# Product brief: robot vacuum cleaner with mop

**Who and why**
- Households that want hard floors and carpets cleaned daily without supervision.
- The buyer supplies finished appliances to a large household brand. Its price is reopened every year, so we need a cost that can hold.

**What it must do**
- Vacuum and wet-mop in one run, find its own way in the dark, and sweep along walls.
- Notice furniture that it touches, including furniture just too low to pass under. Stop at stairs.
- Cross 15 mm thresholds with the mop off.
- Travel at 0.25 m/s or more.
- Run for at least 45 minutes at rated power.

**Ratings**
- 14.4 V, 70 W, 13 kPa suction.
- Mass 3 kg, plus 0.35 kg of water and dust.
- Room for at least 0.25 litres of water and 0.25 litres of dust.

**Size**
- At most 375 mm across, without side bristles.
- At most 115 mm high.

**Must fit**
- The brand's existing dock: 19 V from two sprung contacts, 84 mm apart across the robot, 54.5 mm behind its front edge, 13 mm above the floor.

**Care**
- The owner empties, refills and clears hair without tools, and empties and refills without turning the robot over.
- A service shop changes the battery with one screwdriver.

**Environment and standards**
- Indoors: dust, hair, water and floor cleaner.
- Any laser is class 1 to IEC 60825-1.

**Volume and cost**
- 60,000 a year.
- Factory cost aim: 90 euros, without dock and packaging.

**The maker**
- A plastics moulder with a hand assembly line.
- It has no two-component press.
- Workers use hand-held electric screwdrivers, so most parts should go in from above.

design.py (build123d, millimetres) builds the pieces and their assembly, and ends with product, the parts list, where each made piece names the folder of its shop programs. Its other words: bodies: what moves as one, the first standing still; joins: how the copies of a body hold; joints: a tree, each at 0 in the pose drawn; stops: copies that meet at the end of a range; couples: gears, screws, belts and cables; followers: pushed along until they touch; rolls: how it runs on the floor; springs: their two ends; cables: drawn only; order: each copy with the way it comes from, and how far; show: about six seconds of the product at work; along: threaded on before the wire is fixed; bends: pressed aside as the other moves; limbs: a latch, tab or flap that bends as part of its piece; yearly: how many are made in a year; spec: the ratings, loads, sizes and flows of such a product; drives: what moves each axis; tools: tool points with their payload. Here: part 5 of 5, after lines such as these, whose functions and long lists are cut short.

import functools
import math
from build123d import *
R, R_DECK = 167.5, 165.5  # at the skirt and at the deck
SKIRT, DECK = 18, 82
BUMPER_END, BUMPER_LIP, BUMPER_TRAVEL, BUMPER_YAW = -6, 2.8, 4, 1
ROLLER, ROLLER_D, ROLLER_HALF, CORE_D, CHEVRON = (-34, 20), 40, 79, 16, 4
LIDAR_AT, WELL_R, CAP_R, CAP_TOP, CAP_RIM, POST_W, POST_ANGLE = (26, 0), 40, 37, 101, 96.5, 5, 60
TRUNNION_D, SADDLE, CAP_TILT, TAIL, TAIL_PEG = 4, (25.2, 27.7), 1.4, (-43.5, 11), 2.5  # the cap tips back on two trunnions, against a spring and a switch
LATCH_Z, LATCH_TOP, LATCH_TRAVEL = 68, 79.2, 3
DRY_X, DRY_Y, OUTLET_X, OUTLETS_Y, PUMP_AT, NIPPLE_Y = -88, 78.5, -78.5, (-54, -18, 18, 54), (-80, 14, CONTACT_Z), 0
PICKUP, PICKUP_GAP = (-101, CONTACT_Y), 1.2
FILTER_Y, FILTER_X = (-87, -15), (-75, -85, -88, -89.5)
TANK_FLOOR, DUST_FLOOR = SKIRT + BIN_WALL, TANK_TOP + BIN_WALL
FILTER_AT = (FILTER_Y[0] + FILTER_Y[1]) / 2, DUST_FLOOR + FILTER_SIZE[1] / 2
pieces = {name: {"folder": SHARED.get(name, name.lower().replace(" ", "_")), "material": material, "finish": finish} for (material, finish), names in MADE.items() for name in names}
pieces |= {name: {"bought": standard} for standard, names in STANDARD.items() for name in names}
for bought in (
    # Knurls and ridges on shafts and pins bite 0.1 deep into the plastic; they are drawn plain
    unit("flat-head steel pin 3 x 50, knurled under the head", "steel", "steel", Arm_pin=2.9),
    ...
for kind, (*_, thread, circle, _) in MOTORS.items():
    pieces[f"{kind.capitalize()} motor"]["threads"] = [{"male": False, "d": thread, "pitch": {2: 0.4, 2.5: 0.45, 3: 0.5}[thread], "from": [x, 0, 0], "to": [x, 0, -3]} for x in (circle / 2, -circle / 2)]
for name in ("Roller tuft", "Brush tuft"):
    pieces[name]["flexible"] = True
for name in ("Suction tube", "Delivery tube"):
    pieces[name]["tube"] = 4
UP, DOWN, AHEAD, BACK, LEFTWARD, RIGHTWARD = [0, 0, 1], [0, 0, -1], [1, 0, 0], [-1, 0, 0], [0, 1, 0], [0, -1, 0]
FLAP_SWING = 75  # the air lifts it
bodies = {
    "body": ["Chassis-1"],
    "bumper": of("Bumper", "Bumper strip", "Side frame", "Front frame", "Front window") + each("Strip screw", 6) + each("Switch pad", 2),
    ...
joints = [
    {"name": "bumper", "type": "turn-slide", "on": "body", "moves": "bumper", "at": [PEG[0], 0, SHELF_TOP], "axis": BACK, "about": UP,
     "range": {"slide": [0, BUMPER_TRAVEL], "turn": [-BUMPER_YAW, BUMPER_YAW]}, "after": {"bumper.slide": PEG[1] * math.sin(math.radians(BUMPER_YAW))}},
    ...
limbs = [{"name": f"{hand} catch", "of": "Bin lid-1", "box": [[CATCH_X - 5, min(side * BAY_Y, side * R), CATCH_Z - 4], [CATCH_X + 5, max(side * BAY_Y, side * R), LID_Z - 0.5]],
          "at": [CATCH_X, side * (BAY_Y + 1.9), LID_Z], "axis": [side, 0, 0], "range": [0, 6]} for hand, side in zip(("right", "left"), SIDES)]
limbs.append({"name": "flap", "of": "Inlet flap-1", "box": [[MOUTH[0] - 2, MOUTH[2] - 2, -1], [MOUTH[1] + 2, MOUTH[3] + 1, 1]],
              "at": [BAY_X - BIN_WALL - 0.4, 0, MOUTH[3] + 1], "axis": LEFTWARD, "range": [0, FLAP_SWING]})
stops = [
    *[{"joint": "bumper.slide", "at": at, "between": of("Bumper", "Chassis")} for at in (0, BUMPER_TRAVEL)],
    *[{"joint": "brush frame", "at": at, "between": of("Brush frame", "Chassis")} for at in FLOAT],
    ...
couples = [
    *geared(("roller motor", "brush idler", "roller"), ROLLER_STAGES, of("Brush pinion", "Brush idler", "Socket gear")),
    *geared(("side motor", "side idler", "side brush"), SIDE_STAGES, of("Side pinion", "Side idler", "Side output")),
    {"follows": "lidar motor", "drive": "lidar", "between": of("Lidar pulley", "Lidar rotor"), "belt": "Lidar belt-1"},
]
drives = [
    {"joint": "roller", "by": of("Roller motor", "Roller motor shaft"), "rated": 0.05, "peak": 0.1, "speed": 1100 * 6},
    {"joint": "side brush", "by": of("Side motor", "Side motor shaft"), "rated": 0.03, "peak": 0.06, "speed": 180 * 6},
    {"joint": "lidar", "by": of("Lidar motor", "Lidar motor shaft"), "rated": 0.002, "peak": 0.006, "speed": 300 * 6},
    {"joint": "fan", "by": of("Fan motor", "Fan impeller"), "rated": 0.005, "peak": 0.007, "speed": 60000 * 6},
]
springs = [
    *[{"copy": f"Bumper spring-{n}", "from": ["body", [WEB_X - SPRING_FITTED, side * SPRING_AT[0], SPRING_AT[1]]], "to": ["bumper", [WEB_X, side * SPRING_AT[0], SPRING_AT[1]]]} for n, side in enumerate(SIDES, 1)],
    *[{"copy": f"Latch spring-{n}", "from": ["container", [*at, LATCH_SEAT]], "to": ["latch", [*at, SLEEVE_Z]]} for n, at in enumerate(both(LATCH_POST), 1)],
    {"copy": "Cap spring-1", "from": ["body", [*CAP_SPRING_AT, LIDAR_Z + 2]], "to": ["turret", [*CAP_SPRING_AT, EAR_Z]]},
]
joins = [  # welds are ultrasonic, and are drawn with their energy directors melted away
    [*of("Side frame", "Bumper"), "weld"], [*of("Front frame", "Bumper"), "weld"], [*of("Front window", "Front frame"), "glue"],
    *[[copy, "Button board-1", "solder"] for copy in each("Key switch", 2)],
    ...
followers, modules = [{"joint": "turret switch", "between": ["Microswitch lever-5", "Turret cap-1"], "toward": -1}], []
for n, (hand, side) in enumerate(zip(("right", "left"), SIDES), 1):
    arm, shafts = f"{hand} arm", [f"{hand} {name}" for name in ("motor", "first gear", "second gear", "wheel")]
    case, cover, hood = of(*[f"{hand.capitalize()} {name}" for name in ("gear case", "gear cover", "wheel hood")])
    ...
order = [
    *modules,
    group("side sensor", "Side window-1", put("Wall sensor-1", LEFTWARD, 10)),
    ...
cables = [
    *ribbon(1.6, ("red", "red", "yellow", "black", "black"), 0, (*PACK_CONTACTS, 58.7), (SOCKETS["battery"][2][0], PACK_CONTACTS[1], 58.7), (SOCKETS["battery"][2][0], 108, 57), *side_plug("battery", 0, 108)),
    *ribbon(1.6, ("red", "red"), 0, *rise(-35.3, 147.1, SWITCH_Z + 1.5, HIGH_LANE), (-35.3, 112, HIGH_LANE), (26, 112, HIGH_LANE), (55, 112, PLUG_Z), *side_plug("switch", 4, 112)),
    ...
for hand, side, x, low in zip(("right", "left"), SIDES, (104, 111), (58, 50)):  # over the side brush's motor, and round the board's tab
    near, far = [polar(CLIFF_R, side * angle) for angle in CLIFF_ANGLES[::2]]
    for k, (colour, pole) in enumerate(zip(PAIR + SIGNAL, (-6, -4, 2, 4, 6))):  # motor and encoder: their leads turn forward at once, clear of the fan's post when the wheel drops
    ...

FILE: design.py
product = {
    "name": "Robot vacuum cleaner with mop",
    "yearly": 60000,
    "pieces": pieces, "bodies": bodies, "joins": joins, "joints": joints, "limbs": limbs, "stops": stops, "couples": couples, "followers": followers, "springs": springs,
    "bends": [[f"Switch pad-{n}", f"Microswitch lever-{n + 2}"] for n in (1, 2)],
    "drives": drives, "cables": cables, "order": order,
    "tools": [{"on": "Water tank-1", "at": [-120, 0, 32], "payload_kg": 0.35}],  # water and dust
    "rolls": {"along": AHEAD, "wheels": [["right wheel", "Tyre-1"], ["left wheel", "Tyre-2"], ["caster roller", "Caster roller-1"]]},
    "show": [
        {"move": {"lidar": 360, "side brush": 360, "roller": 720, "fan": 1440}, "seconds": 1, "steady": True},
        {"move": {"roll": 300, "lidar": 1080, "side brush": 1080, "roller": 2160, "fan": 4320}, "seconds": 2, "steady": True},
        {"move": {"bumper.slide": BUMPER_TRAVEL, "turret": CAP_TILT, "roll": 304}, "seconds": 0.3},
        {"move": {"bumper.slide": 0, "turret": 0, "roll": 0, "lidar": 1800, "side brush": 1800, "roller": 3600, "fan": 7200}, "seconds": 2, "steady": True},
        {"move": {"latch": LATCH_TRAVEL}, "seconds": 0.3},
        {"move": {"container": 100}, "seconds": 1},
    ],
    "spec": {"grams": 3000, "size": [None, 2 * R, CAP_TOP], "volts": 14.4, "watts": 70,
             "flows": [{"of": "water", "bar": 0.1, "in": [*PICKUP, TANK_FLOOR + 2.5], "out": [OUTLET_X, OUTLETS_Y[2], SKIRT + 1], "bore": 1},
                       {"of": "air", "bar": 0.13, "in": [ROLLER[0] - 12, 16, 50], "out": [FILTER_X[-1] - 10, *FILTER_AT], "open": {"flap": FLAP_SWING}, "bore": 10}]},
}
